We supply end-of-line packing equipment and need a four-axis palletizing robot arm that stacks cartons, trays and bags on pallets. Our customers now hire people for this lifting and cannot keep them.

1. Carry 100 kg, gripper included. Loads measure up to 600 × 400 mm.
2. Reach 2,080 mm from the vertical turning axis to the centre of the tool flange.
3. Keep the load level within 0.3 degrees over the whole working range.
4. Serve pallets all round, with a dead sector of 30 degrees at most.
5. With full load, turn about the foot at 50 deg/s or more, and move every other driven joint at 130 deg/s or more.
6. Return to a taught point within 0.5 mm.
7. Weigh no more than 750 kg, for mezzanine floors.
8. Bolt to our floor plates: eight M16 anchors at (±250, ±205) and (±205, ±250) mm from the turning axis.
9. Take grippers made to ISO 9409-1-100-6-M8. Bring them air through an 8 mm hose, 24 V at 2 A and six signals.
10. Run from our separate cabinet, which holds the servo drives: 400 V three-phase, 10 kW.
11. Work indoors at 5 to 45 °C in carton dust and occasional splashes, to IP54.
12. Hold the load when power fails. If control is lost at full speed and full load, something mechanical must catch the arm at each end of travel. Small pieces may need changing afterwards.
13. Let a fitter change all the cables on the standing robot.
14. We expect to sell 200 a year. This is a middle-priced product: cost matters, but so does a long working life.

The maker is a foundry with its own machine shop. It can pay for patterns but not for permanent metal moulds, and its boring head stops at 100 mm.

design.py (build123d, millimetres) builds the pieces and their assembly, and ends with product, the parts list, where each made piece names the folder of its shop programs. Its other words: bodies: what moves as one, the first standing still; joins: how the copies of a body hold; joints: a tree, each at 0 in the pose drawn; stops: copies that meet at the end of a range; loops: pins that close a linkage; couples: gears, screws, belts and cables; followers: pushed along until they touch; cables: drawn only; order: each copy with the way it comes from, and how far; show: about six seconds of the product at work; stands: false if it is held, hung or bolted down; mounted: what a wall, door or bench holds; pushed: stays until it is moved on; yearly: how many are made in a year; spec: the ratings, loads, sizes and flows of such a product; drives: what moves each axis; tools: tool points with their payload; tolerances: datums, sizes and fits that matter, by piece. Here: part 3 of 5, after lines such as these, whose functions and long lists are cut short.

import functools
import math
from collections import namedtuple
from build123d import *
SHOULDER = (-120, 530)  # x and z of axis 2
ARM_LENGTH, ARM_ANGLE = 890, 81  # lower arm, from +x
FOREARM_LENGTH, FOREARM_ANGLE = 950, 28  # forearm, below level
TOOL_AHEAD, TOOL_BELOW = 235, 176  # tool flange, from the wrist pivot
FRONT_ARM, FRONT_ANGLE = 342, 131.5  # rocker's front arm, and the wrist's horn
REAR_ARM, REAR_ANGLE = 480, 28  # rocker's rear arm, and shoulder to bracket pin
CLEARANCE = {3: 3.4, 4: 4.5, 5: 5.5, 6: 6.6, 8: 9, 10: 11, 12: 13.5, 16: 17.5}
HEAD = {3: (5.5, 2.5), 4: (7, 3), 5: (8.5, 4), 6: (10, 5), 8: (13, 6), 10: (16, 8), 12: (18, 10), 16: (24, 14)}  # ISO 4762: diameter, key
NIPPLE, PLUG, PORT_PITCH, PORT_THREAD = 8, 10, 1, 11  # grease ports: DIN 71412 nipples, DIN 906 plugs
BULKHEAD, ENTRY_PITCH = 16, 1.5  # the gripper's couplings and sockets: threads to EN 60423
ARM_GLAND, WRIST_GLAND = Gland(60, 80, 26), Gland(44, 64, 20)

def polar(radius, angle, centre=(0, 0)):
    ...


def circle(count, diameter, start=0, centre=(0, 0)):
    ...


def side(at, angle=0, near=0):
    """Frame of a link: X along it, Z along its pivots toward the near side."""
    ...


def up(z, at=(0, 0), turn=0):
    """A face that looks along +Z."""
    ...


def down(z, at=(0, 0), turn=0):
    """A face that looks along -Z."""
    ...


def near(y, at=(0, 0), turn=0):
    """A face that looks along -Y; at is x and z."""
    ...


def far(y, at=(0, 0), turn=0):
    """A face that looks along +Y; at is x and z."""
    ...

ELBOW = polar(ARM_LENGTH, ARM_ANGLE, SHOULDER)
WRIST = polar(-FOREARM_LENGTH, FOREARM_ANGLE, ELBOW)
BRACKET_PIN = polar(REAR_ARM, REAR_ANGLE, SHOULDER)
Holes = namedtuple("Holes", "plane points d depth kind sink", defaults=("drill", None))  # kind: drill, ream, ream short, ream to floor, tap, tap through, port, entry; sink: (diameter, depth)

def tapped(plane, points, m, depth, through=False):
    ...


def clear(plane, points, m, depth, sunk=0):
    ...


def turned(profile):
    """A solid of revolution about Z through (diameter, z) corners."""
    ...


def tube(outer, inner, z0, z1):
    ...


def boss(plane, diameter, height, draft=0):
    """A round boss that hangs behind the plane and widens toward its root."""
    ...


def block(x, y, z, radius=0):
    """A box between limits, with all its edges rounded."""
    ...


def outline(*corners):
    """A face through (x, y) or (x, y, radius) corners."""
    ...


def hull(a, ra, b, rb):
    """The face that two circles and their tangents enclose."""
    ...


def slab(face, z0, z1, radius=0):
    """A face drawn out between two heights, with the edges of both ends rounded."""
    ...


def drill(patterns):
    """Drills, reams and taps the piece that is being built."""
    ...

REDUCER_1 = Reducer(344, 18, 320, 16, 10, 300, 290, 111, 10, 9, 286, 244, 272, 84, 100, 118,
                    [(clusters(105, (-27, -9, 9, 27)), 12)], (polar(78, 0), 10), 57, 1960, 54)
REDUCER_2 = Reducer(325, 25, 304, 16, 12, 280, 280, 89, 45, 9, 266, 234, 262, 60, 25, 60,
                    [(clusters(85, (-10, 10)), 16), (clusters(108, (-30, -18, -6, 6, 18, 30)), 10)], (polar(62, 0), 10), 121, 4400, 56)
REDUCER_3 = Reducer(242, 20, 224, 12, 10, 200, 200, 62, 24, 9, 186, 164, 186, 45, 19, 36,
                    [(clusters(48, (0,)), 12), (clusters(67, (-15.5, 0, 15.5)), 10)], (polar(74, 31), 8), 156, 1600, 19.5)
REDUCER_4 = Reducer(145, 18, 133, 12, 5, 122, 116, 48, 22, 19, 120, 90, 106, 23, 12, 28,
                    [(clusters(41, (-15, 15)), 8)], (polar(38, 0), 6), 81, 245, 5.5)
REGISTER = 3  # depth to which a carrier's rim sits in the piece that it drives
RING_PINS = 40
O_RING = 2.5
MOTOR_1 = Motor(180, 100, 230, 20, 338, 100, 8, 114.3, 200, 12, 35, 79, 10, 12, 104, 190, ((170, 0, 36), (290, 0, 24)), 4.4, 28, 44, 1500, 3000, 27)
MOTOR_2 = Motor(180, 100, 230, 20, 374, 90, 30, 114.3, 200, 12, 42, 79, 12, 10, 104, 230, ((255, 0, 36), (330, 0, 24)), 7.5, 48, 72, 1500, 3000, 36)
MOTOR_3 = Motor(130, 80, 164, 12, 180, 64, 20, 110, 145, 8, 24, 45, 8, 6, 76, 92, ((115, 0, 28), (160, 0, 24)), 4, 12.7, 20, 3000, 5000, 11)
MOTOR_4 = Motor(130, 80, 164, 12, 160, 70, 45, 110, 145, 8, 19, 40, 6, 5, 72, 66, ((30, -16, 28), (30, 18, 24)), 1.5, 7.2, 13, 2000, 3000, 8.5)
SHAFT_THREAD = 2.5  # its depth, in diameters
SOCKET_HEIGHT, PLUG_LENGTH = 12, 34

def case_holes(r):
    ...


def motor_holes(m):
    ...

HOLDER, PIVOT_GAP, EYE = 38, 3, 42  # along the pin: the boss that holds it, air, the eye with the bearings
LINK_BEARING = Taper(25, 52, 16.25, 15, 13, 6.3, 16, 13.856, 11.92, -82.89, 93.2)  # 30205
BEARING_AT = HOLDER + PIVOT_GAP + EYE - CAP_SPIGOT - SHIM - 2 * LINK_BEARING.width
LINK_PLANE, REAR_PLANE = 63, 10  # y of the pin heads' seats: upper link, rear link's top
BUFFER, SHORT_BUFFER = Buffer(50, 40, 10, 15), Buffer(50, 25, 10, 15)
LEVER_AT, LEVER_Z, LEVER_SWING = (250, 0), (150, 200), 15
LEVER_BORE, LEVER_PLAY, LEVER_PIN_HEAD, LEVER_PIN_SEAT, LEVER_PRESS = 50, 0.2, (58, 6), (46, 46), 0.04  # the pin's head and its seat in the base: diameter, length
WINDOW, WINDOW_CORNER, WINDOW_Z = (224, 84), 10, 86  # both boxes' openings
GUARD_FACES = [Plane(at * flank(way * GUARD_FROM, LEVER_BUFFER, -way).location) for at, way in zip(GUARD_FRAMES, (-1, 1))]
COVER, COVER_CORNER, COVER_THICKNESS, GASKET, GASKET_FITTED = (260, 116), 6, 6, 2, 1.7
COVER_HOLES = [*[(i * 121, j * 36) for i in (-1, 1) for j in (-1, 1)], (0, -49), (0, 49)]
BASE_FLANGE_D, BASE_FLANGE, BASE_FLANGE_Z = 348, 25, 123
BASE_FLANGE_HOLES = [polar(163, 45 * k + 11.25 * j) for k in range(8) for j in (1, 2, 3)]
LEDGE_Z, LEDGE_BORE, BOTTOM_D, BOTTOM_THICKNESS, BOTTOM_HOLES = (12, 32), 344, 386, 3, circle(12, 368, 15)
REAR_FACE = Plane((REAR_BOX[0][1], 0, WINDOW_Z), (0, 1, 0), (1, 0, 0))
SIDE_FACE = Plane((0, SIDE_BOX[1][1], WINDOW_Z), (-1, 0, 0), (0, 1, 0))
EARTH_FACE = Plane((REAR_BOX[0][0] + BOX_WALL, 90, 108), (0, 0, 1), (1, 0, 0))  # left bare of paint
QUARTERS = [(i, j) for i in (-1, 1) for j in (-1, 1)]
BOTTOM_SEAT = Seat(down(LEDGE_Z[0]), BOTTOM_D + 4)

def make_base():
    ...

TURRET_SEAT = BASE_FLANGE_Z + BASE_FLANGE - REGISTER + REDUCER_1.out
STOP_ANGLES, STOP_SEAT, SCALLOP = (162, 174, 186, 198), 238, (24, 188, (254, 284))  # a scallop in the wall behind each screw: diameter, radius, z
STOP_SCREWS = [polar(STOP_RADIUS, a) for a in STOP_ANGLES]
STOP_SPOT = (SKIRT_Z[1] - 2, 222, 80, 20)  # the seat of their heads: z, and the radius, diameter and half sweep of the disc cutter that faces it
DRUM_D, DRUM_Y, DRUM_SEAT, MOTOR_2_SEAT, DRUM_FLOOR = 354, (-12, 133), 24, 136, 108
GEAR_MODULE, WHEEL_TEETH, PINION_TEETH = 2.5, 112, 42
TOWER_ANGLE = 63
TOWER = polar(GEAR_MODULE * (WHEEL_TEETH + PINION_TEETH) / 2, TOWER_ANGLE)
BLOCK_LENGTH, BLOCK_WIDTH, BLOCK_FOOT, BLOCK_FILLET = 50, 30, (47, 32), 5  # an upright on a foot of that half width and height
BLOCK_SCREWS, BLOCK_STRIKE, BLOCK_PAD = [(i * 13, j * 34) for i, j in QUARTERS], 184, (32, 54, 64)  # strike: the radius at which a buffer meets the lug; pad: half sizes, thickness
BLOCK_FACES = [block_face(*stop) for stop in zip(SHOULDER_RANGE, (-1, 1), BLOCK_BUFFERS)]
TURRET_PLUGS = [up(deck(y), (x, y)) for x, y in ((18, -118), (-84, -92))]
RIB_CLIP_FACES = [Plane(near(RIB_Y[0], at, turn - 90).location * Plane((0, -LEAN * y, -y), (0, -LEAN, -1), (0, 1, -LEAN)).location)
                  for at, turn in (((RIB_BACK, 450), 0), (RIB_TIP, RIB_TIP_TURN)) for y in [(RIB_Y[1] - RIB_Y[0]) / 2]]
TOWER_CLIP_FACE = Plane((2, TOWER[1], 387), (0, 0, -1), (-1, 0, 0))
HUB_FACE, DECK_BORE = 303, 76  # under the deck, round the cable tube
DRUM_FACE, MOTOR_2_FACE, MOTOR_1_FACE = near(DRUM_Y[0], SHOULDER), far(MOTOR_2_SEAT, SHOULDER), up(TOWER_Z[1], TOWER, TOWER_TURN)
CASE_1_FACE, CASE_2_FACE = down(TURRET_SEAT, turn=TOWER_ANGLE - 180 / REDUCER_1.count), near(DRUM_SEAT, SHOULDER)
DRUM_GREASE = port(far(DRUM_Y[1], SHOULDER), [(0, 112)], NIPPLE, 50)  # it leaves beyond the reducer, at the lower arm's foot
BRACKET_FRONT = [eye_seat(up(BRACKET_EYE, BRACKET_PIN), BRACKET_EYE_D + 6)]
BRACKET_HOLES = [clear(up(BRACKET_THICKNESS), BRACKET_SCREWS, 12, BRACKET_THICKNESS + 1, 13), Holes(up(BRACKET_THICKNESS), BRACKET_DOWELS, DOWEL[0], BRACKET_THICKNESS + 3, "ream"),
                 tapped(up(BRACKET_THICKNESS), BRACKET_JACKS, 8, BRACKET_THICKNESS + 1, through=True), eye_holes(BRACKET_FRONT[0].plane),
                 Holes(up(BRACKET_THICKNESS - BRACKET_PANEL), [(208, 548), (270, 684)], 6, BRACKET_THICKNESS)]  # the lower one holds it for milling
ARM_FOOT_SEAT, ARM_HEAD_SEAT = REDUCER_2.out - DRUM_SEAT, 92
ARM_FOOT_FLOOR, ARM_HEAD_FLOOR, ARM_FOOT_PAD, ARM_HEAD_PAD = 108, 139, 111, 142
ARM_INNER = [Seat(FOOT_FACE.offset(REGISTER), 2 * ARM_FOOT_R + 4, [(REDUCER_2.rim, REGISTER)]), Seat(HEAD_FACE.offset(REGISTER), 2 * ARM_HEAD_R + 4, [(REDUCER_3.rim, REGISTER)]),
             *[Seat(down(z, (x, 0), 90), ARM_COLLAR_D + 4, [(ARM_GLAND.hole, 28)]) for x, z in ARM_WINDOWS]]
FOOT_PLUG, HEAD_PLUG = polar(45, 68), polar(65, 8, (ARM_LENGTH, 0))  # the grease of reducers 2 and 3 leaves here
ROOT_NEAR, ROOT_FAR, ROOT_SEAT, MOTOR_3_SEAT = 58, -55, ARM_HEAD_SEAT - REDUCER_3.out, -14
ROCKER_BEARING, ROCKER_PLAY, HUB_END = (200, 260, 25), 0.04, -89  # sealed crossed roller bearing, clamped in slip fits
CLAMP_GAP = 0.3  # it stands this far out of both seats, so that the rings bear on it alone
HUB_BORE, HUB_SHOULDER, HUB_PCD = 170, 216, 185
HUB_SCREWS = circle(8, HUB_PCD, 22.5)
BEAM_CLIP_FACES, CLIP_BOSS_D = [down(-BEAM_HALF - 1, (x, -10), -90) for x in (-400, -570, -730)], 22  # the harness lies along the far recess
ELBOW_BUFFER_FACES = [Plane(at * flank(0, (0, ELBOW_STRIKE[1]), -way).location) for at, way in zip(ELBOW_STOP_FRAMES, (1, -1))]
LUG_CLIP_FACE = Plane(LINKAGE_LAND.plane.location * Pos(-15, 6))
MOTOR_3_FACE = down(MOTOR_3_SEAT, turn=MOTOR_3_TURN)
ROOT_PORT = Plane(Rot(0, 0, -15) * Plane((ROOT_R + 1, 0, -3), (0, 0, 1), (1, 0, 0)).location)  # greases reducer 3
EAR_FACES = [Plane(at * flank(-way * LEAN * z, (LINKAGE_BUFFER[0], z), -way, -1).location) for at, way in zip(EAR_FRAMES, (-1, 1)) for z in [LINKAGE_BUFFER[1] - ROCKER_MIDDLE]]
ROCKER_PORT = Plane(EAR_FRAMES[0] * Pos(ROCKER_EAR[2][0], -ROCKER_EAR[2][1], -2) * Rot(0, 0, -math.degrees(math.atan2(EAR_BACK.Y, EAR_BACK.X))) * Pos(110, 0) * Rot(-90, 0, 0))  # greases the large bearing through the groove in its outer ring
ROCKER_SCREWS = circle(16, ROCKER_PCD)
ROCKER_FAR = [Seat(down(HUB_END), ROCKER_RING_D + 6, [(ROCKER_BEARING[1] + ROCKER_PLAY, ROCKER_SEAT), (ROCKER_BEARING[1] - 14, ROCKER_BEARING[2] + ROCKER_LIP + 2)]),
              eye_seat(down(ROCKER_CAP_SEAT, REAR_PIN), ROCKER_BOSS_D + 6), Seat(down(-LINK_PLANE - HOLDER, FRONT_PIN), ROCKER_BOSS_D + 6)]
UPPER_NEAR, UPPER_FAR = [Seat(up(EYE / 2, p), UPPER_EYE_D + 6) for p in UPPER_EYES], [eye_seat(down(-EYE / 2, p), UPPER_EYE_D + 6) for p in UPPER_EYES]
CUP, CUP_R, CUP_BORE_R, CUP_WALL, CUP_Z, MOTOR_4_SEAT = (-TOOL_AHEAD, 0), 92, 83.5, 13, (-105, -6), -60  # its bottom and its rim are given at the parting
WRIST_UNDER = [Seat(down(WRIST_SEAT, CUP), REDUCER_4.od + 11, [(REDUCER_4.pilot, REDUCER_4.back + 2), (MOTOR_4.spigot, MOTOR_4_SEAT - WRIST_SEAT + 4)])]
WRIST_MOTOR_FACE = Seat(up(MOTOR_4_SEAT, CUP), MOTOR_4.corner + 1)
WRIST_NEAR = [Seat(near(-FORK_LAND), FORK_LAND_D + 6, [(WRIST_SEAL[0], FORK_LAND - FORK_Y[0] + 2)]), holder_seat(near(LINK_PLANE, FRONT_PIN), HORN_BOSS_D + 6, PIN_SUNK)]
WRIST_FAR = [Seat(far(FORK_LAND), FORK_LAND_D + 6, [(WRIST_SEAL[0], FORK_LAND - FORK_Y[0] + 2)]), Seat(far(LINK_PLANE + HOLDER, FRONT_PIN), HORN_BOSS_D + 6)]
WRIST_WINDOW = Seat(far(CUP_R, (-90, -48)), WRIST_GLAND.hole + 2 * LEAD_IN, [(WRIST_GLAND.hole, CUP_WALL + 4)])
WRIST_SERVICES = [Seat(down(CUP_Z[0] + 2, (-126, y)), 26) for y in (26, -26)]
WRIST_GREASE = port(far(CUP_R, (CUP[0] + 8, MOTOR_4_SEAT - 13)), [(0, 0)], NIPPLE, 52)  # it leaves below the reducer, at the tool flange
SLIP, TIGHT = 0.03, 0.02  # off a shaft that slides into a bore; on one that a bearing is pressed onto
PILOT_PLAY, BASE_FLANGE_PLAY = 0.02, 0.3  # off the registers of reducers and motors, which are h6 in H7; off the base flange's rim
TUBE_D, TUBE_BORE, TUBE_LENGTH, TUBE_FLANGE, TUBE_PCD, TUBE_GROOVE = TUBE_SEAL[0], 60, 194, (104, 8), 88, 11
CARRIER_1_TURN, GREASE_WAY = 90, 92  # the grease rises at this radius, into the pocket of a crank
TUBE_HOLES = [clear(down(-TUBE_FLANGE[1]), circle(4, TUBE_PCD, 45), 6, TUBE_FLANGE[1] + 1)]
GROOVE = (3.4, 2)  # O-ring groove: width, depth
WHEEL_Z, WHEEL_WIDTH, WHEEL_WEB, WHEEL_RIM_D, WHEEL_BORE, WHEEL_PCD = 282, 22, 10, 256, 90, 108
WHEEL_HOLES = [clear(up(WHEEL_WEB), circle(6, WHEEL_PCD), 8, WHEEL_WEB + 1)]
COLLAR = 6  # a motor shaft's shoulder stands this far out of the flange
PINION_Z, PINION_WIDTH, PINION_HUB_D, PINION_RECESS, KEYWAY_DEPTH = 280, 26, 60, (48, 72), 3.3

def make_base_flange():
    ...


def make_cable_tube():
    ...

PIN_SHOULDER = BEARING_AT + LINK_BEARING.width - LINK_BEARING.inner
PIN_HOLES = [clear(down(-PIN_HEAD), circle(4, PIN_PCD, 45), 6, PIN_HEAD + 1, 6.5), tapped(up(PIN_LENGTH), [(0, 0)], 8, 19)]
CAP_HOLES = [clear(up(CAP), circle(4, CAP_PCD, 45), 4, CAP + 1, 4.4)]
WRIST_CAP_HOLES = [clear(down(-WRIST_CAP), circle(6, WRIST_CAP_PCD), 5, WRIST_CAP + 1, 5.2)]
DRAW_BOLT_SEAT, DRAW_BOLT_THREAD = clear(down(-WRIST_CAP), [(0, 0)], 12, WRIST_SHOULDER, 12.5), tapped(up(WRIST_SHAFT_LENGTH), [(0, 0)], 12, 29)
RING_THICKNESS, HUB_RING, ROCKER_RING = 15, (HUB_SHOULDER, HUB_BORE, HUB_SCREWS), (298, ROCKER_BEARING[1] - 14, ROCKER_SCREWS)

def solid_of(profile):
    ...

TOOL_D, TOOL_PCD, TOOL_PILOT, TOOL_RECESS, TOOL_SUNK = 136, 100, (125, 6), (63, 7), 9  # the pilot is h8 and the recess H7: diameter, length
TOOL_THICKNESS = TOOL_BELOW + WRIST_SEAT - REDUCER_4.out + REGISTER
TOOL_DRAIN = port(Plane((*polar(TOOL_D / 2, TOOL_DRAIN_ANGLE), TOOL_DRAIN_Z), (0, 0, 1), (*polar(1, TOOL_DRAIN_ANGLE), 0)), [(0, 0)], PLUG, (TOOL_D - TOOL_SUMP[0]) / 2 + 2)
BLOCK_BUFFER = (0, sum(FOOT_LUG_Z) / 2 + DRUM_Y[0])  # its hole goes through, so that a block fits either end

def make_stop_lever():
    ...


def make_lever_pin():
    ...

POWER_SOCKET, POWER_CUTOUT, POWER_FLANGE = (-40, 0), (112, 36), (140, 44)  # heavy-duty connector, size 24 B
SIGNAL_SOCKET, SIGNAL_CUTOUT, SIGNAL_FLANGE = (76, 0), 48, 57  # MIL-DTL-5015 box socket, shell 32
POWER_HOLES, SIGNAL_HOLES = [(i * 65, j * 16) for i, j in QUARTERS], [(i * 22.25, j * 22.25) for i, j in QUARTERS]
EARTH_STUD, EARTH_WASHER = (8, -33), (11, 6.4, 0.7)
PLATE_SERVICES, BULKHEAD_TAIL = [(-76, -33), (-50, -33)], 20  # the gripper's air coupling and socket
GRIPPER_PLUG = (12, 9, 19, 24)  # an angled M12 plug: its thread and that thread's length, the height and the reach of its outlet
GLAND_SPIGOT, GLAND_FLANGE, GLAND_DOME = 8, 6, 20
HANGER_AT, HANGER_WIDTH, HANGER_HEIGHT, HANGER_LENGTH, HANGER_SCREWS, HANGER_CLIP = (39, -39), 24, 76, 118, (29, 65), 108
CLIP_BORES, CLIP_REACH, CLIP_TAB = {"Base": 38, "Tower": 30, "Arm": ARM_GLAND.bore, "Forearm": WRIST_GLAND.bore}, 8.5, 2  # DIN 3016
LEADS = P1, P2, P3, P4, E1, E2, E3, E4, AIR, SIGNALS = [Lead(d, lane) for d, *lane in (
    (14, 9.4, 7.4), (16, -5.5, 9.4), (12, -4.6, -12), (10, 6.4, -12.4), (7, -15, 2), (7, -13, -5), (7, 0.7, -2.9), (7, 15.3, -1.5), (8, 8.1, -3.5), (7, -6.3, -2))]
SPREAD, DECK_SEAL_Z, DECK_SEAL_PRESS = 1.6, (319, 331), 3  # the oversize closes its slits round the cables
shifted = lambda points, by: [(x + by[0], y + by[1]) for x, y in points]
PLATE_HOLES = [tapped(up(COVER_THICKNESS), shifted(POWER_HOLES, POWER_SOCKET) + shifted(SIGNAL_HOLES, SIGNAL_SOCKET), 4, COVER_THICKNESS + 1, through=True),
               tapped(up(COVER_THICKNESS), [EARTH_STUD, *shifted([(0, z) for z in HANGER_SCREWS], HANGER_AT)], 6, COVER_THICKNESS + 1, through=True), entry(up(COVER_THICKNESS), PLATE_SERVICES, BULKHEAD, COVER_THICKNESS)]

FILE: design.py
HANGER_HOLES = [clear(Plane((-COVER_THICKNESS, 0, 0), (0, 0, 1), (-1, 0, 0)), [(z, 0) for z in HANGER_SCREWS], 6, COVER_THICKNESS + 1),
                tapped(up(COVER_THICKNESS), [(-HANGER_CLIP, 0)], 6, COVER_THICKNESS + 1, through=True)]
BOARD, BOARD_HOLES, BOARD_HOLE_D, STANDOFF = (96, 60, 1.6), [(i * 43, j * 25) for i, j in QUARTERS], 3.2, 12
BOARD_PLUG, CELL_AT, CELL_PEGS, PEG_D = (24, 14), (-26, -11), [(2.75, 6), (49.25, -6)], 2.64  # an AA holder: its plus pin, and its pegs from there


def cover_sketch():
    with BuildSketch() as sketch:
        RectangleRounded(*COVER, COVER_CORNER)
        with Locations(*COVER_HOLES):
            Circle(CLEARANCE[6] / 2, mode=Mode.SUBTRACT)
    return sketch.sketch


def make_connector_plate():
    with BuildPart() as plate:
        with BuildSketch():
            add(cover_sketch())
            with Locations(POWER_SOCKET):
                RectangleRounded(*POWER_CUTOUT, 3, mode=Mode.SUBTRACT)
            with Locations(SIGNAL_SOCKET):
                Circle(SIGNAL_CUTOUT / 2, mode=Mode.SUBTRACT)
        extrude(amount=COVER_THICKNESS)
        drill(PLATE_HOLES)
    return plate.part


def make_cover_gasket():
    with BuildPart() as gasket:
        with BuildSketch():
            add(cover_sketch())
            RectangleRounded(*WINDOW, WINDOW_CORNER, mode=Mode.SUBTRACT)
        extrude(amount=GASKET)
    return gasket.part


def make_harness_bracket():
    """A bent strip; x = 0 lies against the connector plate."""
    t = COVER_THICKNESS
    with BuildPart() as bracket:
        with BuildSketch(Plane.XZ):
            add(outline((-HANGER_LENGTH, 0), (0, 0, 2 * t), (0, HANGER_HEIGHT), (-t, HANGER_HEIGHT), (-t, t, t), (-HANGER_LENGTH, t)))
        extrude(amount=HANGER_WIDTH / 2, both=True)
        drill(HANGER_HOLES)
    return bracket.part


def bottom_sketch():
    with BuildSketch() as sketch:
        Circle(BOTTOM_D / 2)
        with Locations(*BOTTOM_HOLES):
            Circle(CLEARANCE[6] / 2, mode=Mode.SUBTRACT)
    return sketch.sketch


def make_bottom_plate():
    with BuildPart() as plate:
        extrude(bottom_sketch(), BOTTOM_THICKNESS)
    return plate.part


def make_bottom_gasket():
    with BuildPart() as gasket:
        with BuildSketch():
            add(bottom_sketch())
            Circle(LEDGE_BORE / 2, mode=Mode.SUBTRACT)
        extrude(amount=GASKET)
    return gasket.part


def make_battery_cover():
    with BuildPart() as cover:
        with BuildSketch():
            add(cover_sketch())
            with Locations(*BOARD_HOLES):
                Circle(CLEARANCE[3] / 2, mode=Mode.SUBTRACT)
        extrude(amount=COVER_THICKNESS)
    return cover.part


def make_battery_board():
    with BuildPart() as board:
        with BuildSketch():
            Rectangle(*BOARD[:2])
            with Locations(*BOARD_HOLES):
                Circle(BOARD_HOLE_D / 2, mode=Mode.SUBTRACT)
            with Locations(*shifted(CELL_PEGS, CELL_AT)):
                Circle(PEG_D / 2, mode=Mode.SUBTRACT)
        extrude(amount=BOARD[2])
    return board.part


# ---------------------------------------------------------------- bought: cycloidal reducers
Stack = namedtuple("Stack", "end discs disc bearing gears bore spur")


def stack(r):
    """Heights and radii inside a reducer."""
    end = r.out - r.gap
    length = end + r.back
    first = round(0.27 * length) - r.back
    gears = (1 - r.back, 12 - r.back) if r is REDUCER_1 else (r.out - 14, r.out - 3)
    return Stack(end, (first, first + 2 * round(0.17 * length)), round(0.17 * length), round(0.17 * length), gears, r.hub / 2 + 1, r.crank - r.sun / 2 - 0.5)


def rods(points, diameter, z0, z1):
    return [Solid.make_cylinder(diameter / 2, z1 - z0, up(z0, p)) for p in points]


def pillars(r):
    inner, outer = stack(r).bore, 0.46 * r.carrier
    return circle(3, inner + outer), 0.66 * (outer - inner)


def make_reducer_case(r):
    s, pins, mid = stack(r), 0.93 * r.race, -r.back / 2
    with BuildPart() as case:
        add(turned([(r.race, -r.back), (r.pilot - 2, -r.back), (r.pilot - PILOT_PLAY, 1 - r.back), (r.pilot - PILOT_PLAY, 0), (r.od, 0), (r.od, r.flange), (r.body, r.flange), (r.body, s.end - 1), (r.body - 2, s.end),
                    (r.race, s.end), (r.race, s.discs[1]), (pins, s.discs[1]), (pins, s.discs[0]), (r.race, s.discs[0])]))
        add(rods(circle(RING_PINS, pins), 0.036 * r.race, s.discs[0] + 0.5, s.discs[1] - 0.5))
        add(tube(r.pilot + 2, r.pilot - 2 * GROOVE[1], mid - GROOVE[0] / 2, mid + GROOVE[0] / 2), mode=Mode.SUBTRACT)
        drill([clear(up(r.flange), case_holes(r), r.m, r.flange + 1, 5.5 * (r is REDUCER_4))])
        if r is REDUCER_2:  # for the screws that jack it out of its seat
            drill([Holes(up(r.flange), circle(2, r.pcd, -180 / r.count), 8, r.flange + 1)])
    return case.part


def make_reducer_carrier(r):
    s, cranks, ring = stack(r), circle(3, 2 * r.crank, 60), r.rim - 14
    with BuildPart() as carrier:
        add(tube(r.carrier, 2 * s.bore, -r.back, s.discs[0] - 0.5))
        add(turned([(2 * s.bore, s.discs[1] + 0.5), (r.carrier, s.discs[1] + 0.5), (r.carrier, s.end + 2), (r.rim - PILOT_PLAY, s.end + 2), (r.rim - PILOT_PLAY, r.out - 0.5), (r.rim - 1, r.out), (2 * s.bore, r.out)]))
        add(rods(*pillars(r), s.discs[0] - 1, s.discs[1] + 1))
        add(rods(cranks, 0.11 * r.carrier, -r.back, r.out), mode=Mode.SUBTRACT)
        add(rods(cranks, 2 * s.spur + 2, s.gears[0] - (2 if r is REDUCER_1 else 1), s.gears[1] + (1 if r is REDUCER_1 else 4)), mode=Mode.SUBTRACT)
        add(tube(ring + GROOVE[0], ring - GROOVE[0], r.out - GROOVE[1], r.out), mode=Mode.SUBTRACT)
        add([rod for points, m in r.screws for rod in rods(points, m, r.out - 2 * m, r.out)] + rods([r.dowel[0]], r.dowel[1], r.out - r.dowel[1] - 1, r.out), mode=Mode.SUBTRACT)
    return carrier.part

def make_reducer_disc(r):
    # drawn without its eccentricity
    s, lobes, pin = stack(r), RING_PINS - 1, 0.018 * r.race
    tip = 0.465 * r.race - pin - 0.3
    with BuildPart() as disc:
        with BuildSketch():
            with BuildLine():
                for k in range(2 * lobes):
                    ThreePointArc(*[polar(tip - pin * (0.4 + (0.4 if k % 2 else -0.4) * (j == 1)), 180 * (k + j / 2) / lobes) for j in range(3)])
            make_face()
        extrude(amount=s.disc - 1)
        points, d = pillars(r)
        add(rods([(0, 0)], 2 * s.bore, 0, s.disc) + rods(points, d + 3, 0, s.disc) + rods(circle(3, 2 * r.crank, 60), 0.14 * r.carrier, 0, s.disc), mode=Mode.SUBTRACT)
    return disc.part


def make_reducer_crank(r):
    """A crank with its two eccentrics and its spur gear, whose teeth are left out"""
    s = stack(r)
    ends = (s.gears[0], s.end) if r is REDUCER_1 else (2 - r.back, s.gears[1])
    with BuildPart() as crank:
        add(rods([(0, 0)], 0.11 * r.carrier - 0.05, *ends))
        add(rods([(0, 0)], 2 * s.spur, *s.gears))
        for k, way in enumerate((1, -1)):
            add(rods([(way * 0.006 * r.carrier, 0)], 0.127 * r.carrier, s.discs[0] + k * s.disc + 0.5, s.discs[0] + (k + 1) * s.disc - 0.5))
    return crank.part


def ball_bearing(bore, od, width):
    """Both rings and the row of balls between them are drawn as one"""
    h = (od - bore) / 2
    with BuildPart() as bearing:
        with BuildSketch(Plane.XZ):
            with Locations((bore / 2 + h / 2, width / 2)):
                with GridLocations(0.72 * h, 0, 2, 1):
                    Rectangle(0.28 * h, width)
                Circle(min(0.32 * h, 0.45 * width))
        revolve(axis=Axis.Z)
    return bearing.part


def make_reducer_bearing(r):
    return ball_bearing(r.carrier, r.race - 0.06, stack(r).bearing - 1)


def keyed_bore(m, z0, z1):
    return [*rods([(0, 0)], m.shaft, z0, z1), block((0, m.shaft / 2 + 0.3 * m.key + 0.3), (-m.key / 2, m.key / 2), (z0, z1))]


def make_input_gear(r, m, stand):
    """A draw bolt holds it against the shoulder of the motor's shaft; z = 0 is the motor's flange, stand behind the reducer's seat."""
    gears = [stand + z for z in stack(r).gears]
    with BuildPart() as gear:
        add(solid_of([(r.hub, COLLAR), (r.hub, m.reach + 5), (r.sun - 2, m.reach + 10), (r.sun - 2, gears[0] - 1), (r.sun, gears[0] - 1), (r.sun, gears[1])]))
        add(keyed_bore(m, COLLAR, m.reach + 1), mode=Mode.SUBTRACT)
        add(rods([(0, 0)], CLEARANCE[m.tap], m.reach, gears[1]), mode=Mode.SUBTRACT)
    return gear.part


SLEEVE, SLEEVE_BEARINGS = (76, 96, 124), (6, 76)  # reducer 1's hollow input: bore, journal, flange
SLEEVE_TOP = TURRET_SEAT - WHEEL_Z


def make_input_sleeve():
    bore, journal, flange = SLEEVE
    r, top = REDUCER_1, SLEEVE_TOP
    sun, (low, high) = stack(r).gears[1] + 1, SLEEVE_BEARINGS
    with BuildPart() as sleeve:
        add(turned([(bore, top - 8), (WHEEL_BORE - 1, top - 8), (WHEEL_BORE - SLIP, top - 7.5), (WHEEL_BORE - SLIP, top), (flange, top), (flange, -r.back - 2), (r.sun, -r.back - 2), (r.sun, sun),
                    (journal + 6, sun), (journal + 6, low - 0.05), (journal, low - 0.05), (journal, high + 12.05), (journal + 6, high + 12.05), (journal + 6, high + 14), (bore, high + 14)]))
        add(rods(circle(6, WHEEL_PCD), 8, top, -r.back - 2), mode=Mode.SUBTRACT)
    return sleeve.part


# ---------------------------------------------------------------- bought: servo motors
Inside = namedtuple("Inside", "front iron shield brake encoder journal room")
SHAFT_SEAL, SHAFT_SEAL_Z = (15, 7), 3  # it keeps the reducer's grease out of the motor: its diameter over the journal's, and its width; the floor of its seat


def inside(m):
    # heights and diameters inside a motor
    front, heads = m.flange + 8, round(0.09 * m.frame)
    shield = front + m.stack + 2 * heads + 4
    top = m.length + m.cap_height - 4
    return Inside(front, (front + heads + 2, front + heads + 2 + m.stack), shield, (shield + 10, min(shield + 10 + m.frame // 4, m.length - 8)), (top - 14, top), m.shaft + 8, m.frame - 14)


def make_motor_housing(m):
    i, h = inside(m), m.frame / 2
    with BuildSketch() as section:
        Circle(h - 1)
        for turn in (0, 90):
            RectangleRounded(m.frame, m.flat, 3, rotation=turn)
    with BuildPart() as housing:
        with BuildSketch():
            Rectangle(m.frame, m.frame)
            Circle(m.corner / 2, mode=Mode.INTERSECT)
        extrude(amount=m.flange)
        add(solid_of([(m.spigot - 1, -4), (m.spigot - PILOT_PLAY, -3.5), (m.spigot - PILOT_PLAY, 0)]))
        seams = [m.flange, i.front + 6, i.shield, m.length]  # end shield, stator frame, brake housing
        for z0, z1 in zip(seams, seams[1:]):
            extrude(up(z0 + 0.8) * section.sketch, z1 - z0 - 0.8)
        add(rods([(0, 0)], m.frame - 4, m.flange, m.length))
        with BuildSketch(up(m.length)):
            Rectangle(m.cap, m.cap)
            Circle(0.63 * m.cap, mode=Mode.INTERSECT)
        extrude(amount=m.cap_height)
        chamfer(housing.edges().group_by(Axis.Z)[-1], 2)
        if m is MOTOR_4:  # the rim of its encoder's cap
            with BuildSketch(up(m.length)):
                RectangleRounded(m.cap + 10, m.cap + 10, 10)
            extrude(amount=12)
        add([boss(Plane((h + SOCKET_HEIGHT, y, z), z_dir=(1, 0, 0)), d, SOCKET_HEIGHT + 1) for z, y, d in m.sockets])
        race = i.journal + 26
        add(solid_of([(i.journal + 0.4, -4), (i.journal + 0.4, i.front - 12), (race, i.front - 12), (race, i.front), (i.room, i.front), (i.room, i.shield), (race, i.shield), (race, i.shield + 10),
                      (i.room, i.shield + 10), (i.room, m.length - 6), (m.cap - 10, m.length - 6), (m.cap - 10, i.encoder[1])]), mode=Mode.SUBTRACT)
        add(rods([(0, 0)], i.journal + SHAFT_SEAL[0], -4, SHAFT_SEAL_Z), mode=Mode.SUBTRACT)
        add(tube(m.spigot + 8 + GROOVE[0], m.spigot + 8 - GROOVE[0], 0, GROOVE[1]), mode=Mode.SUBTRACT)
        add(rods(motor_holes(m), CLEARANCE[m.m], 0, m.flange), mode=Mode.SUBTRACT)
    return housing.part


def make_motor_stator(m):
    i, bore = inside(m), m.rotor + 1.6
    with BuildPart() as stator:
        add(tube(i.room, bore, *i.iron))
        with BuildSketch(up(i.front + 2)):  # twelve coils
            with PolarLocations((i.room + bore) / 4 - 1, 12):
                RectangleRounded((i.room - bore) / 2 - 7, 0.22 * m.rotor, 2)
        extrude(amount=i.shield - i.front - 4)
    return stator.part


def make_motor_rotor(m):
    i, hub = inside(m), m.shaft + 2
    with BuildPart() as rotor:
        add(solid_of([(m.shaft - 2, -m.reach), (m.shaft - 0.01, 1 - m.reach), (m.shaft - 0.01, -COLLAR), (i.journal, -COLLAR), (i.journal, i.iron[0]), (m.rotor, i.iron[0]), (m.rotor, i.iron[1]), (i.journal, i.iron[1]),
                      (i.journal, i.shield + 10), (hub, i.shield + 10), (hub, i.brake[1]), (10, i.brake[1]), (10, i.encoder[1] - 5)]))
        with BuildSketch(Plane.YZ.offset(m.shaft / 2 - 2)):  # its key, DIN 6885
            with Locations((0, -(m.reach + COLLAR) / 2)):
                SlotOverall(m.reach - COLLAR - 8, m.key - 0.02, rotation=90)
        extrude(amount=2 + 0.3 * m.key)
        add(rods([(0, 0)], m.tap, -m.reach, SHAFT_THREAD * m.tap - m.reach), mode=Mode.SUBTRACT)
    return rotor.part


def make_motor_brake(m):
    """Coil body, then armature, friction disc and end plate."""
    i, bore = inside(m), m.shaft + 3
    (z0, z1), d = i.brake, i.room - 12
    coil = z0 + 0.6 * (z1 - z0)
    step = (z1 - coil) / 3
    return turned([(i.journal + 8, z0), (d, z0), (d, coil + step), (d - 20, coil + step), (d - 20, z1 - step), (d, z1 - step), (d, z1), (bore, z1), (bore, coil), (i.journal + 8, coil)])


def make_motor_encoder(m):
    z0, z1 = inside(m).encoder
    return turned([(10.4, z0), (46, z0), (46, z1 - 3), (50, z1 - 3), (50, z1), (0, z1), (0, z1 - 4), (10.4, z1 - 4)])


def make_motor_bearing(m):
    return ball_bearing(inside(m).journal + 0.06, inside(m).journal + 26, 10)


def make_plug(d):
    """A keyed round plug with its coupling nut; z = 0 is the socket's mouth."""
    return turned([(d, -9), (d + 6, -9), (d + 6, 8), (d - 2, 10), (d - 2, PLUG_LENGTH - 8), (d - 8, PLUG_LENGTH), (0, PLUG_LENGTH), (0, 0), (d, 0)])


# ---------------------------------------------------------------- bought: bearings, seals, fasteners, sockets
def make_taper_cup(b):
    race = lambda z: 2 * ((z - b.apex) * math.tan(math.radians(b.angle)) + 0.04)
    return turned([(race(0), 0), (b.od - 1.4, 0), (b.od, 0.7), (b.od, b.outer), (race(b.outer), b.outer)])


def make_taper_cone(b):
    half, long = math.radians(b.angle - b.lean), 0.68 * b.inner
    low, high, front = b.width - 0.87 * b.inner, b.width - 0.19 * b.inner, b.width - b.inner
    race = lambda z: 2 * ((z - b.apex) * math.tan(math.radians(b.lean) - half) + 0.2)
    roller = solid_of([(2 * (b.slant + z) * math.tan(half), z) for z in (-long / 2, long / 2)])
    with BuildPart() as cone:
        add(turned([(b.bore, front), (race(low) + 0.24 * b.roller, front), (race(low) + 0.24 * b.roller, low), (race(low), low), (race(high), high),
                    (race(high) + 0.7 * b.roller, high), (race(high) + 0.7 * b.roller, b.width), (b.bore, b.width)]))
        add([roller.moved(Rot(0, 0, 360 * k / b.count) * Pos(0, 0, b.apex) * Rot(0, b.lean, 0) * Pos(0, 0, b.slant)) for k in range(b.count)])
    return cone.part


ROCKER_SEAL, ROCKER_RACE = (238, 3), 228  # the recess of each seal: diameter, depth; the rollers' circle


def make_rocker_bearing(ring):
    (bore, od, width), (seal, deep), pitch = ROCKER_BEARING, ROCKER_SEAL, ROCKER_RACE
    mid, r = width / 2, 6.5
    if ring == "seal":
        return turned([(seal, 0.5), (seal, deep), (pitch + 2, deep), (pitch - 2, 1.5), (pitch - 2, 0.5)])
    if ring == "outer":  # with a grease groove and its hole
        half = [(od - 3, mid - 1.5), (od, mid - 1.5), (od, 0), (seal, 0), (seal, deep), (pitch + 2, deep), (pitch + 2, mid - r + 1)]
        return turned([*half, (pitch + 2 * r, mid), *[(d, width - z) for d, z in half[::-1]]]).cut(Solid.make_cylinder(1.5, od, Plane((0, 0, mid), z_dir=(1, 0, 0))))
    r -= 0.06  # with the row of rollers
    return turned([(bore, 0), (pitch - 2, 0), (pitch - 2, mid - r + 1), (pitch, mid - r), (pitch + 2 * r, mid), (pitch, mid + r), (pitch - 2, mid + r - 1), (pitch - 2, width), (bore, width)])


def make_lip_seal(shaft, od, width):
    """z = 0 is the air side."""
    h = od - shaft
    ring = [(shaft + a * h, b * width) for a, b in ((0.93, 0), (1, 0.1), (1, 0.9), (0.93, 1), (0.76, 1), (0.72, 0.28))]
    return turned(ring + [(shaft + 2 * a * width, b * width) for a, b in ((0.3, 0.28), (0.25, 0.42), (0.36, 0.8), (0.23, 0.95), (0, 0.72), (0.22, 0))])


def make_o_ring(bore):
    return Solid.make_torus((bore + O_RING) / 2, O_RING / 2)


def socketed(profile, key, z0, z1):
    with BuildPart() as screw:
        add(solid_of(profile))
        with BuildSketch(up(z0)):
            RegularPolygon(key / 2, 6, major_radius=False)
        extrude(amount=z1 - z0, mode=Mode.SUBTRACT)
    return screw.part


@functools.cache
def make_cap_screw(m, length):
    head, key = HEAD[m]
    return socketed([(0.85 * m, -length), (m, 0.075 * m - length), (m, 0), (head, 0), (head, 0.9 * m), (head - 0.2 * m, m)], key, 0.45 * m, m)


def make_countersunk_screw():
    return socketed([(6.4, -20), (8, -19.2), (8, -4.96), (17.9, 0)], 5, -3.5, 0)


def make_screw_plug():
    return socketed([(PLUG - 1.2, -8), (PLUG, -7.4), (PLUG, -0.6), (PLUG - 1.2, 0)], 5, -4, 0)


def make_grease_nipple(shank=5.5):
    with BuildPart() as nipple:
        add(solid_of([(NIPPLE - 1.2, -shank), (NIPPLE, 0.6 - shank), (NIPPLE, 0), (6, 0), (6, 3), (4.9, 4.4), (4.9, 5.8), (6.5, 6.8), (6.5, 7.9), (3.2, 10.5)]))
        with BuildSketch():
            RegularPolygon(4.5, 6, major_radius=False, rotation=30)
        extrude(amount=3)
        add(rods([(0, 0)], 2.5, -shank, 3) + rods([(0, 0)], 2, 10, 11), mode=Mode.SUBTRACT)
        with Locations((0, 0, 9.6)):
            Sphere(0.9)  # the ball that closes it
    return nipple.part


def make_dowel(d, length):
    return solid_of([(0.8 * d, 0), (d, 0.1 * d), (d, length - 0.1 * d), (0.8 * d, length)])


DIAMOND_PLAY = 0.2  # taken up when the axis is zeroed


def make_diamond_pin(d, length):
    """Its outer half bears on two lands only, so that it clocks a piece which a register centres."""
    with BuildPart() as pin_:
        head = d - DIAMOND_PLAY
        add(solid_of([(0.8 * d, 0), (d, 0.1 * d), (d, length / 2), (head, length / 2), (head, length - 0.1 * d), (0.8 * d, length)]))
        add([up(0, turn=turn) * slab(outline((0.1 * d, 0.55 * d), (0.35 * d, 0), (0.1 * d, -0.55 * d), (d, -0.55 * d), (d, 0.55 * d)), length / 2, length) for turn in (0, 180)], mode=Mode.SUBTRACT)
    return pin_.part


def make_buffer(b):
    return solid_of([(0.85 * b.m, -b.stud), (b.m, 1 - b.stud), (b.m, 0), (b.d, 0), (b.d, b.height - 2), (b.d - 4, b.height)])


def fitting(profile, flats, height, bores):
    """A body with a hexagon on z = 0, and bores as (diameter, from, to)."""
    with BuildPart() as part:
        add(solid_of(profile))
        with BuildSketch():
            RegularPolygon(flats / 2, 6, major_radius=False)
        extrude(amount=height)
        add([rod for bore in bores for rod in rods([(0, 0)], *bore)], mode=Mode.SUBTRACT)
    return part.part


def make_cable_gland(g):
    """Its halves and its rubber insert, which has a hole for each cable, are drawn as one"""
    ears = circle(2, g.pitch)
    with BuildPart() as gland:
        with BuildSketch():
            add([hull((0, 0), g.hole / 2 + 6, ear_, 7) for ear_ in ears])
        extrude(amount=GLAND_FLANGE)
        add(solid_of([(g.hole - 2.4, -GLAND_SPIGOT), (g.hole - 0.4, 1 - GLAND_SPIGOT), (g.hole - 0.4, 0), (g.bore + 16, 0), (g.bore + 16, GLAND_DOME - 4), (g.bore + 8, GLAND_DOME)]))
        add(rods([(0, 0)], g.bore, -GLAND_SPIGOT, GLAND_DOME) + rods(ears, CLEARANCE[5], 0, GLAND_FLANGE), mode=Mode.SUBTRACT)
    return gland.part


def make_deck_seal():
    """Split rubber, with a hole for each line; it closes the cable tube and turns with the turret."""
    low, high = DECK_SEAL_Z
    with BuildPart() as seal_:
        add(solid_of([(DECK_BORE - 3, 0), (DECK_BORE + DECK_SEAL_PRESS, 4), (DECK_BORE + DECK_SEAL_PRESS, high - low)]))
        add([rod for d, (x, y) in LEADS for rod in rods([(SPREAD * x, SPREAD * y)], d, 0, high - low)], mode=Mode.SUBTRACT)
    return seal_.part


def make_air_coupling():
    return fitting([(BULKHEAD - 2, -BULKHEAD_TAIL), (BULKHEAD, 1 - BULKHEAD_TAIL), (BULKHEAD, 0), (14, 0), (14, 12), (12, 14)], 19, 5, [(8, -BULKHEAD_TAIL, -5), (6, -5, 0), (8, 0, 14)])


def make_gripper_socket():
    return fitting([(BULKHEAD - 2, -BULKHEAD_TAIL), (BULKHEAD, 1 - BULKHEAD_TAIL), (BULKHEAD, 0), (12, 0), (12, 14)], 19, 5, [(9, 5, 14)])


def make_gripper_feed_through():
    d, length, *_ = GRIPPER_PLUG
    with BuildPart() as body:
        add(make_gripper_socket())
        add(rods([(0, 0)], d, -BULKHEAD_TAIL - length, -BULKHEAD_TAIL))
    return body.part


def make_gripper_plug():
    """z = 0 is its coupling nut's mouth; the cable leaves along +X."""
    d, length, height, reach = GRIPPER_PLUG
    with BuildPart() as plug_:
        add(turned([(d, 0), (d + 3, 0), (d + 3, length + 2), (d + 1, length + 3), (d + 1, height + 6), (0, height + 6), (0, length), (d, length)]))
        add(Solid.make_cylinder(d / 2 - 0.5, reach, Plane((0, 0, height), z_dir=(1, 0, 0))))
    return plug_.part


def make_cable_clip(bore):
    """A lined band: its tabs lie on z = 0 with the screw at the origin, and the cables run along Y."""
    r = bore / 2 + 1
    with BuildPart() as clip:
        with BuildSketch(Plane.XZ):
            with Locations((r + CLIP_REACH, r)):
                Circle(r)
            with Locations((-7, 0)):
                Rectangle(r + CLIP_REACH + 6, CLIP_TAB, align=Align.MIN)
            with Locations((r + CLIP_REACH, r)):
                Circle(bore / 2, mode=Mode.SUBTRACT)
        extrude(amount=7.5, both=True)
        add(rods([(0, 0)], CLEARANCE[6], 0, CLIP_TAB), mode=Mode.SUBTRACT)
    return clip.part


def make_earth_lug():
    with BuildPart() as terminal:
        with BuildSketch():
            add(hull((0, 0), 6, (-14, 0), 3))
            Circle(CLEARANCE[6] / 2, mode=Mode.SUBTRACT)
        extrude(amount=1)
        add(Solid.make_cylinder(2.8, 9, Plane((-10, 0, 2.8), z_dir=(-1, 0, 0))))
    return terminal.part


def make_earth_washer():
    outer, inner, thickness = EARTH_WASHER
    with BuildPart() as washer:
        with BuildSketch():
            Circle(outer / 2)
            Circle(inner / 2, mode=Mode.SUBTRACT)
            with PolarLocations(outer / 2, 8):
                Rectangle(2.4, 1.6, mode=Mode.SUBTRACT)
        extrude(amount=thickness)
    return washer.part


def make_standoff():
    with BuildPart() as standoff:
        with BuildSketch():
            RegularPolygon(2.75, 6, major_radius=False)
            Circle(1.5, mode=Mode.SUBTRACT)
        extrude(amount=STANDOFF)
    return standoff.part


def make_power_socket():
    (w, h), (cw, ch) = POWER_FLANGE, POWER_CUTOUT
    with BuildPart() as socket:
        with BuildSketch():
            RectangleRounded(w, h, 4)
        extrude(amount=4)
        add(block((-cw / 2 - 2, cw / 2 + 2), (-ch / 2 - 2, ch / 2 + 2), (1, 28), 2))
        add(block((4 - cw / 2, cw / 2 - 4), (1 - ch / 2, ch / 2 - 1), (-16, 3), 2))
        add(block((2 - cw / 2, cw / 2 - 2), (1 - ch / 2, ch / 2 - 1), (18, 40), 2), mode=Mode.SUBTRACT)
        for x, d in ((37, 7), (22, 7), (7, 5), (-8, 5)):  # the motors' poles
            add(rods([(x, 10 * j) for j in (-1, 0, 1)], d, 8, 19), mode=Mode.SUBTRACT)
        add(rods([(-20 - 6 * i, 7 * j - 10.5) for i in range(2) for j in range(4)], 3, 8, 19), mode=Mode.SUBTRACT)  # the brakes'
        add(rods(POWER_HOLES, CLEARANCE[4], 0, 4), mode=Mode.SUBTRACT)
    return socket.part


def make_signal_socket():
    with BuildPart() as socket:
        with BuildSketch():
            RectangleRounded(SIGNAL_FLANGE, SIGNAL_FLANGE, 5)
        extrude(amount=3)
        add(rods([(0, 0)], SIGNAL_CUTOUT - 1, -16, 20))
        add(rods([(0, 0)], SIGNAL_CUTOUT - 6, 8, 20) + rods(SIGNAL_HOLES, CLEARANCE[4], 0, 3), mode=Mode.SUBTRACT)
        add(block((-1.5, 1.5), (18, 22), (8, 19)))  # its key
    return socket.part


# ---------------------------------------------------------------- where everything sits
def over(frame, points, z=0):
    return [frame * Pos(x, y, z) for x, y in points]


FLIP = Rot(180, 0, 0)
HOME = Location()
ARM, FOREARM, ROCKER, BRACKET = side(SHOULDER, ARM_ANGLE), side(ELBOW, FOREARM_ANGLE), side(ELBOW), side((0, 0))
HORN_PIN, TOP_FRONT_PIN, TOP_REAR_PIN = polar(FRONT_ARM, FRONT_ANGLE, WRIST), polar(FRONT_ARM, FRONT_ANGLE, ELBOW), polar(REAR_ARM, REAR_ANGLE, ELBOW)
UPPER_LINK = side(TOP_FRONT_PIN, FOREARM_ANGLE, -LINK_PLANE - HOLDER - PIVOT_GAP - EYE / 2)
REAR_LINK = side(BRACKET_PIN, ARM_ANGLE, -REAR_PLANE - HOLDER / 2)
HOUSING = Pos(WRIST[0], 0, WRIST[1])
TOOL = HOUSING * Pos(*CUP, -TOOL_BELOW)
BASE_FLANGE_AT = Pos(0, 0, BASE_FLANGE_Z)
WHEEL, PINION = Pos(0, 0, WHEEL_Z) * Rot(0, 0, TOWER_ANGLE), Pos(*TOWER, PINION_Z) * Rot(0, 0, TOWER_ANGLE + 180 / PINION_TEETH)
TURRET_STOP = down(STOP_SEAT, turn=180).location
SHOULDER_STOPS = [face.location for face in BLOCK_FACES]
RINGS = [frame * down(HUB_END - CLAMP_GAP).location for frame in (FOREARM, ROCKER)]
WRIST_ENDS = [HOUSING * seat.plane.location * Rot(0, 0, 20) * FLIP for seat in (WRIST_NEAR[0], WRIST_FAR[0])]
WRIST_ROWS = [side(WRIST) * turn for turn in (HOME, FLIP)]
PLATE, BATTERY_COVER = [face.offset(GASKET_FITTED).location for face in (REAR_FACE, SIDE_FACE)]
BOTTOM = BOTTOM_SEAT.plane.offset(GASKET_FITTED).location
HANGER = Pos((PLATE * Pos(*HANGER_AT)).position)
SERVICES = [over(PLATE, PLATE_SERVICES, COVER_THICKNESS), [HOUSING * seat.plane.location for seat in WRIST_SERVICES]]  # air and signals, on the base and on the wrist
GRIPPER_PLUG_AT = SERVICES[1][1] * Pos(0, 0, -BULKHEAD_TAIL) * FLIP * Rot(0, 0, 55)
GLANDS = [*[ARM * seat.plane.location for seat in ARM_INNER[2:]], HOUSING * WRIST_WINDOW.plane.location]
SHOULDER_BUFFERS = [at * face(way * BLOCK_WIDTH / 2, BLOCK_BUFFER).location for at, face, way in zip(SHOULDER_STOPS, (far, near), (1, -1))]
ELBOW_BUFFERS, LINKAGE_BUFFERS = [FOREARM * face.location for face in ELBOW_BUFFER_FACES], [ROCKER * face.location for face in EAR_FACES]
EARTHS = [PLATE * Pos(*EARTH_STUD) * FLIP, EARTH_FACE.location]
BASE_CLIP, TOWER_CLIP = HANGER * Pos(-HANGER_CLIP, 0, COVER_THICKNESS) * Rot(0, 0, -90), TOWER_CLIP_FACE.location
ARM_CLIPS = [*[face.location for face in RIB_CLIP_FACES], FOREARM * LUG_CLIP_FACE.location]  # two before the shoulder's loop, and one after the elbow's
HUB_CLIP, BEAM_CLIPS = RINGS[0] * Rot(0, 0, 112.5) * Pos(HUB_PCD / 2, 0, RING_THICKNESS), [FOREARM * face.location for face in BEAM_CLIP_FACES]
RING_SCREWS = [p for at, ring in zip(RINGS, (HUB_RING, ROCKER_RING)) for p in over(at, ring[2], RING_THICKNESS)]
RING_SCREWS[2] = HUB_CLIP * Pos(0, 0, CLIP_TAB)
BOARD_AT = BATTERY_COVER * Pos(0, 0, -STANDOFF) * FLIP

# The four link pivots: the frame of the pin, the body that holds it, the frame of its cap, the body with the bearings
Pivot = namedtuple("Pivot", "at holder cap eye")
PIVOTS = [Pivot(far(LINK_PLANE, TOP_FRONT_PIN).location, "rocker", UPPER_LINK * UPPER_FAR[0].plane.location, "upper link"),
          Pivot(far(LINK_PLANE, HORN_PIN).location, "wrist", UPPER_LINK * UPPER_FAR[1].plane.location, "upper link"),
          Pivot(far(REAR_PLANE, TOP_REAR_PIN).location, "rear link", ROCKER * ROCKER_FAR[1].plane.location, "rocker"),
          Pivot(near(REAR_PLANE + HOLDER, BRACKET_PIN).location, "rear link", BRACKET * BRACKET_FRONT[0].plane.location, "turret")]
LINK_ROWS = [p.at * row for p in PIVOTS for row in (Pos(0, 0, BEARING_AT), Pos(0, 0, BEARING_AT + 2 * LINK_BEARING.width) * FLIP)]
PIN_END = PIN_SHOULDER + 2 * LINK_BEARING.inner

# The four drives: frames and bodies of the case and the carrier, the motor's frame, and the grip of the carrier's screws
Drive = namedtuple("Drive", "reducer motor case case_body carrier carrier_body motor_at grip")
DRIVES = {
    "Turret": Drive(REDUCER_1, MOTOR_1, CASE_1_FACE.location, "turret", down(TURRET_SEAT, turn=CARRIER_1_TURN).location, "base", MOTOR_1_FACE.location, BASE_FLANGE - REGISTER),
    "Shoulder": Drive(REDUCER_2, MOTOR_2, CASE_2_FACE.location, "turret", ARM * up(-DRUM_SEAT, turn=180).location, "lower arm", MOTOR_2_FACE.location, ARM_FOOT_PAD - ARM_FOOT_SEAT),
    "Elbow": Drive(REDUCER_3, MOTOR_3, FOREARM * Pos(0, 0, ROOT_SEAT), "forearm", ARM * up(ROOT_SEAT, (ARM_LENGTH, 0), 180).location, "lower arm", FOREARM * MOTOR_3_FACE.location, ARM_HEAD_PAD - ARM_HEAD_SEAT),
    "Wrist": Drive(REDUCER_4, MOTOR_4, HOUSING * WRIST_UNDER[0].plane.location, "wrist", HOUSING * WRIST_UNDER[0].plane.location, "flange", HOUSING * WRIST_MOTOR_FACE.plane.location, TOOL_THICKNESS - REGISTER - TOOL_SUNK)}
TURRET_DRIVE, SHOULDER_DRIVE, ELBOW_DRIVE, WRIST_DRIVE = DRIVES.values()


def heads(frame, holes, z=0):
    """Where the heads of the screws in a pattern of holes bear."""
    return over(frame * holes.plane.location, holes.points, z - (holes.sink[1] if holes.sink else 0))


def case_screws(d):
    return over(d.case, case_holes(d.reducer), d.reducer.flange - 5.5 * (d.reducer is REDUCER_4))


def carrier_screws(d, k=0):
    return over(d.carrier, d.reducer.screws[k][0], d.reducer.out + d.grip)


def motor_screws(d):
    return over(d.motor_at, motor_holes(d.motor), d.motor.flange)


def gear_bolt(d):
    return [d.case * Pos(0, 0, stack(d.reducer).gears[1])]


def socket_at(d, k):
    z, y, _ = d.motor.sockets[k]
    return d.motor_at * Plane((d.motor.frame / 2 + SOCKET_HEIGHT, y, z), (0, 0, 1), (1, 0, 0)).location


NIPPLES = [*heads(HOME, DRUM_GREASE), FOREARM * ROOT_PORT.location, *heads(HOUSING, WRIST_GREASE), ROCKER * ROCKER_PORT.location]
PLUGS = [*[face.location for face in TURRET_PLUGS], ARM * Pos(*FOOT_PLUG, ARM_FOOT_FLOOR), ARM * Pos(*HEAD_PLUG, ARM_HEAD_PAD), *heads(TOOL, TOOL_DRAIN)]
ORANGE, BLACK, STEEL = "#f7931e paint", "blackened steel", "ground steel"
# Screws from M5 up are class 12.9. All but the earth screws go in with anaerobic thread lock, which also seals the holes that open into grease,
# and anaerobic sealant closes each carrier's face round its screws and the base flange's seat. Neither is drawn
SCREWS = {  # thread, length, finish, places, and the body of each or all
    "Base flange screw": (8, 45, ORANGE, over(BASE_FLANGE_AT, BASE_FLANGE_HOLES, BASE_FLANGE), "base"),
    "Tube screw": (6, 16, BLACK, heads(BASE_FLANGE_AT, TUBE_HOLES[0]), "base"),
    "Turret carrier screw": (12, 40, BLACK, carrier_screws(TURRET_DRIVE), "base"),
    "Turret case screw": (10, 35, BLACK, case_screws(TURRET_DRIVE), "turret"),
    "Centre gear screw": (8, 20, BLACK, heads(WHEEL, WHEEL_HOLES[0]), "centre gear"),

    "Pinion screw": (MOTOR_1.tap, 35, BLACK, [PINION * Pos(0, 0, PINION_RECESS[1] - 4) * FLIP], "turret rotor"),
    "Large motor screw": (12, 40, BLACK, motor_screws(TURRET_DRIVE) + motor_screws(SHOULDER_DRIVE), "turret"),
    "Shoulder gear bolt with thread lock": (MOTOR_2.tap, 140, BLACK, gear_bolt(SHOULDER_DRIVE), "shoulder rotor"),
    "Elbow gear bolt with thread lock": (MOTOR_3.tap, 70, BLACK, gear_bolt(ELBOW_DRIVE), "elbow rotor"),
    "Wrist gear bolt with thread lock": (MOTOR_4.tap, 60, BLACK, gear_bolt(WRIST_DRIVE), "wrist rotor"),
    "Turret stop screw": (10, 35, ORANGE, over(HOME, STOP_SCREWS, STOP_SPOT[0]), "turret"),
    "Bracket screw": (12, 45, BLACK, heads(BRACKET, BRACKET_HOLES[0]), "turret"),
    "Shoulder case screw": (12, 45, ORANGE, case_screws(SHOULDER_DRIVE), "turret"),
    "Shoulder stop screw": (12, 50, ORANGE, [p for at in SHOULDER_STOPS for p in over(at, BLOCK_SCREWS, BLOCK_FOOT[1])], "turret"),
    "Large foot screw": (16, 70, ORANGE, carrier_screws(SHOULDER_DRIVE), "lower arm"),
    "Small foot screw": (10, 60, ORANGE, carrier_screws(SHOULDER_DRIVE, 1), "lower arm"),
    "Large head screw": (12, 70, ORANGE, carrier_screws(ELBOW_DRIVE), "lower arm"),
    "Small head screw": (10, 65, ORANGE, carrier_screws(ELBOW_DRIVE, 1), "lower arm"),
    "Elbow case screw": (10, 40, ORANGE, case_screws(ELBOW_DRIVE), "forearm"),
    "Clip screw": (6, 16, BLACK, [at * Pos(0, 0, CLIP_TAB) for at in (TOWER_CLIP, *ARM_CLIPS, *BEAM_CLIPS)], ["turret"] * 3 + ["forearm"] * 4),
    "Base clip screw": (6, 8, "zinc steel", [BASE_CLIP * Pos(0, 0, CLIP_TAB)], "base"),
    "Gland screw": (5, 16, BLACK, [p for at, g in zip(GLANDS, (ARM_GLAND, ARM_GLAND, WRIST_GLAND)) for p in over(at, circle(2, g.pitch), GLAND_FLANGE)], ["lower arm"] * 4 + ["wrist"] * 2),
    "Harness bracket screw": (6, 12, "zinc steel", heads(HANGER, HANGER_HOLES[0]), "base"),
    "Bottom screw": (6, 14, "zinc steel", over(BOTTOM, BOTTOM_HOLES, BOTTOM_THICKNESS), "base"),
    "Small motor screw": (8, 25, BLACK, motor_screws(ELBOW_DRIVE) + motor_screws(WRIST_DRIVE), ["forearm"] * 4 + ["wrist"] * 4),
    "Ring screw": (6, 30, BLACK, RING_SCREWS, ["forearm"] * len(HUB_SCREWS) + ["rocker"] * len(ROCKER_SCREWS)),
    "Pin screw with thread lock": (6, 16, ORANGE, [s for p in PIVOTS for s in heads(p.at, PIN_HOLES[0])], [p.holder for p in PIVOTS for _ in range(4)]),
    "Cap screw": (4, 12, BLACK, [s for p in PIVOTS for s in heads(p.cap, CAP_HOLES[0])], [p.eye for p in PIVOTS for _ in range(4)]),
    "Wrist cap screw with thread lock": (5, 12, BLACK, [s for at in WRIST_ENDS for s in heads(at, WRIST_CAP_HOLES[0])], "wrist"),
    "Wrist draw bolt with thread lock": (12, 50, BLACK, heads(WRIST_ENDS[1], DRAW_BOLT_SEAT), "wrist"),
    "Wrist case screw": (5, 25, BLACK, case_screws(WRIST_DRIVE), "wrist"),
    "Tool flange screw": (8, 25, BLACK, carrier_screws(WRIST_DRIVE), "flange"),
    "Cover screw": (6, 20, BLACK, over(PLATE, COVER_HOLES, COVER_THICKNESS) + over(BATTERY_COVER, COVER_HOLES, COVER_THICKNESS), "base"),
    "Socket screw": (4, 10, "zinc steel", over(PLATE, shifted(POWER_HOLES, POWER_SOCKET), COVER_THICKNESS + 4) + over(PLATE, shifted(SIGNAL_HOLES, SIGNAL_SOCKET), COVER_THICKNESS + 3), "base"),
    "Earth screw": (6, 8, "zinc steel", [EARTHS[0] * Pos(0, 0, 1 + EARTH_WASHER[2])], "base"),
    "Base earth screw": (6, 12, "zinc steel", [EARTHS[1] * Pos(0, 0, 1 + EARTH_WASHER[2])], "base"),
    "Standoff screw": (3, 10, "zinc steel", over(BATTERY_COVER, BOARD_HOLES, COVER_THICKNESS), "base"),
    "Board screw": (3, 6, "zinc steel", over(BOARD_AT, BOARD_HOLES, BOARD[2]), "base")}
O_RINGS = {}  # bore, place, body
for name, d in DRIVES.items():
    r, sunk = d.reducer, O_RING / 2 - GROOVE[1]
    O_RINGS[f"{name} case O-ring"] = (r.pilot - 2 * GROOVE[1], d.case * Pos(0, 0, -r.back / 2), d.case_body)
    O_RINGS[f"{name} carrier O-ring"] = (r.rim - 14 - O_RING, d.carrier * Pos(0, 0, r.out + sunk), d.carrier_body)
    O_RINGS[f"{name} motor O-ring"] = (round(d.motor.spigot + 8 - O_RING, 1), d.motor_at * Pos(0, 0, -sunk), d.case_body)
O_RINGS["Tube O-ring"] = (TUBE_D - 2 * GROOVE[1], BASE_FLANGE_AT * Pos(0, 0, TUBE_GROOVE), "base")


def copies(places, piece):
    return [place * piece for place in places]


def screws(name):
    m, length, _, places, _ = SCREWS[name]
    return copies(places, make_cap_screw(m, length))


def o_ring(name):
    return O_RINGS[name][1] * make_o_ring(O_RINGS[name][0])


def discs(d):
    s = stack(d.reducer)
    return copies([d.carrier * Pos(0, 0, s.discs[0] + k * s.disc + 0.5) for k in (0, 1)], make_reducer_disc(d.reducer))


def cranks(d):
    return copies(over(d.carrier, circle(3, 2 * d.reducer.crank, 60)), make_reducer_crank(d.reducer))


def main_bearings(d):
    s = stack(d.reducer)
    return copies([d.carrier * Pos(0, 0, z) for z in (s.discs[0] - s.bearing + 0.5, s.discs[1] + 0.5)], make_reducer_bearing(d.reducer))


def output_seal(d):
    return d.case * Pos(0, 0, stack(d.reducer).end) * FLIP * make_lip_seal(d.reducer.carrier, d.reducer.race, 6)


def input_gear(d):
    return d.motor_at * FLIP * make_input_gear(d.reducer, d.motor, (d.motor_at.position - d.case.position).length)


def motor_bearings(d):
    return copies([d.motor_at * Pos(0, 0, z) for z in (inside(d.motor).front - 12, inside(d.motor).shield)], make_motor_bearing(d.motor))


def motor_seal(d):
    journal, (over_journal, width) = inside(d.motor).journal, SHAFT_SEAL
    return d.motor_at * Pos(0, 0, SHAFT_SEAL_Z) * FLIP * make_lip_seal(journal, journal + over_journal, width)


def dowel_at(d):
    (x, y), size = d.reducer.dowel
    return d.carrier * Pos(x, y, d.reducer.out - size) * Rot(0, 0, math.degrees(math.atan2(y, x)))


if __name__ == "__main__":
    assembly = Compound(children=[
        HOME * make_base(),  # Base-1
        BASE_FLANGE_AT * make_base_flange(),  # Base flange-1
        BASE_FLANGE_AT * make_cable_tube(),  # Cable tube-1
        o_ring("Tube O-ring"),  # Tube O-ring-1
        Pos(*LEVER_AT, LEVER_Z[0]) * make_stop_lever(),  # Stop lever-1
        down(LEVER_Z[1] + LEVER_PLAY, LEVER_AT).location * make_lever_pin(),  # Lever pin-1
        *copies([face.location for face in GUARD_FACES], make_buffer(BUFFER)),  # Base buffer
        *copies([REAR_FACE.location, SIDE_FACE.location], make_cover_gasket()),  # Cover gasket
        *copies([air for air, _ in SERVICES], make_air_coupling()),  # Air coupling
        SERVICES[0][1] * make_gripper_socket(),  # Gripper socket-1
        SERVICES[1][1] * make_gripper_feed_through(),  # Gripper feed-through-1
        GRIPPER_PLUG_AT * make_gripper_plug(),  # Gripper plug-1
        BOTTOM_SEAT.plane.location * make_bottom_gasket(),  # Bottom gasket-1
        BOTTOM * make_bottom_plate(),  # Bottom plate-1
        *screws("Bottom screw"),  # Bottom screw
        HANGER * make_harness_bracket(),  # Harness bracket-1
        *screws("Harness bracket screw"),  # Harness bracket screw
        *copies(EARTHS, make_earth_lug()),  # Earth lug
        *copies([at * Pos(0, 0, 1) for at in EARTHS], make_earth_washer()),  # Earth lock washer
        PLATE * make_connector_plate(),  # Connector plate-1
        PLATE * Pos(*POWER_SOCKET, COVER_THICKNESS) * make_power_socket(),  # Power socket-1
        PLATE * Pos(*SIGNAL_SOCKET, COVER_THICKNESS) * make_signal_socket(),  # Signal socket-1
        BATTERY_COVER * make_battery_cover(),  # Battery cover-1
        *copies(over(BATTERY_COVER, BOARD_HOLES, -STANDOFF), make_standoff()),  # Standoff
        BOARD_AT * make_battery_board(),  # Battery board-1
        *screws("Base flange screw"),  # Base flange screw
        *screws("Tube screw"),  # Tube screw
        *screws("Cover screw"),  # Cover screw
        *screws("Socket screw"),  # Socket screw
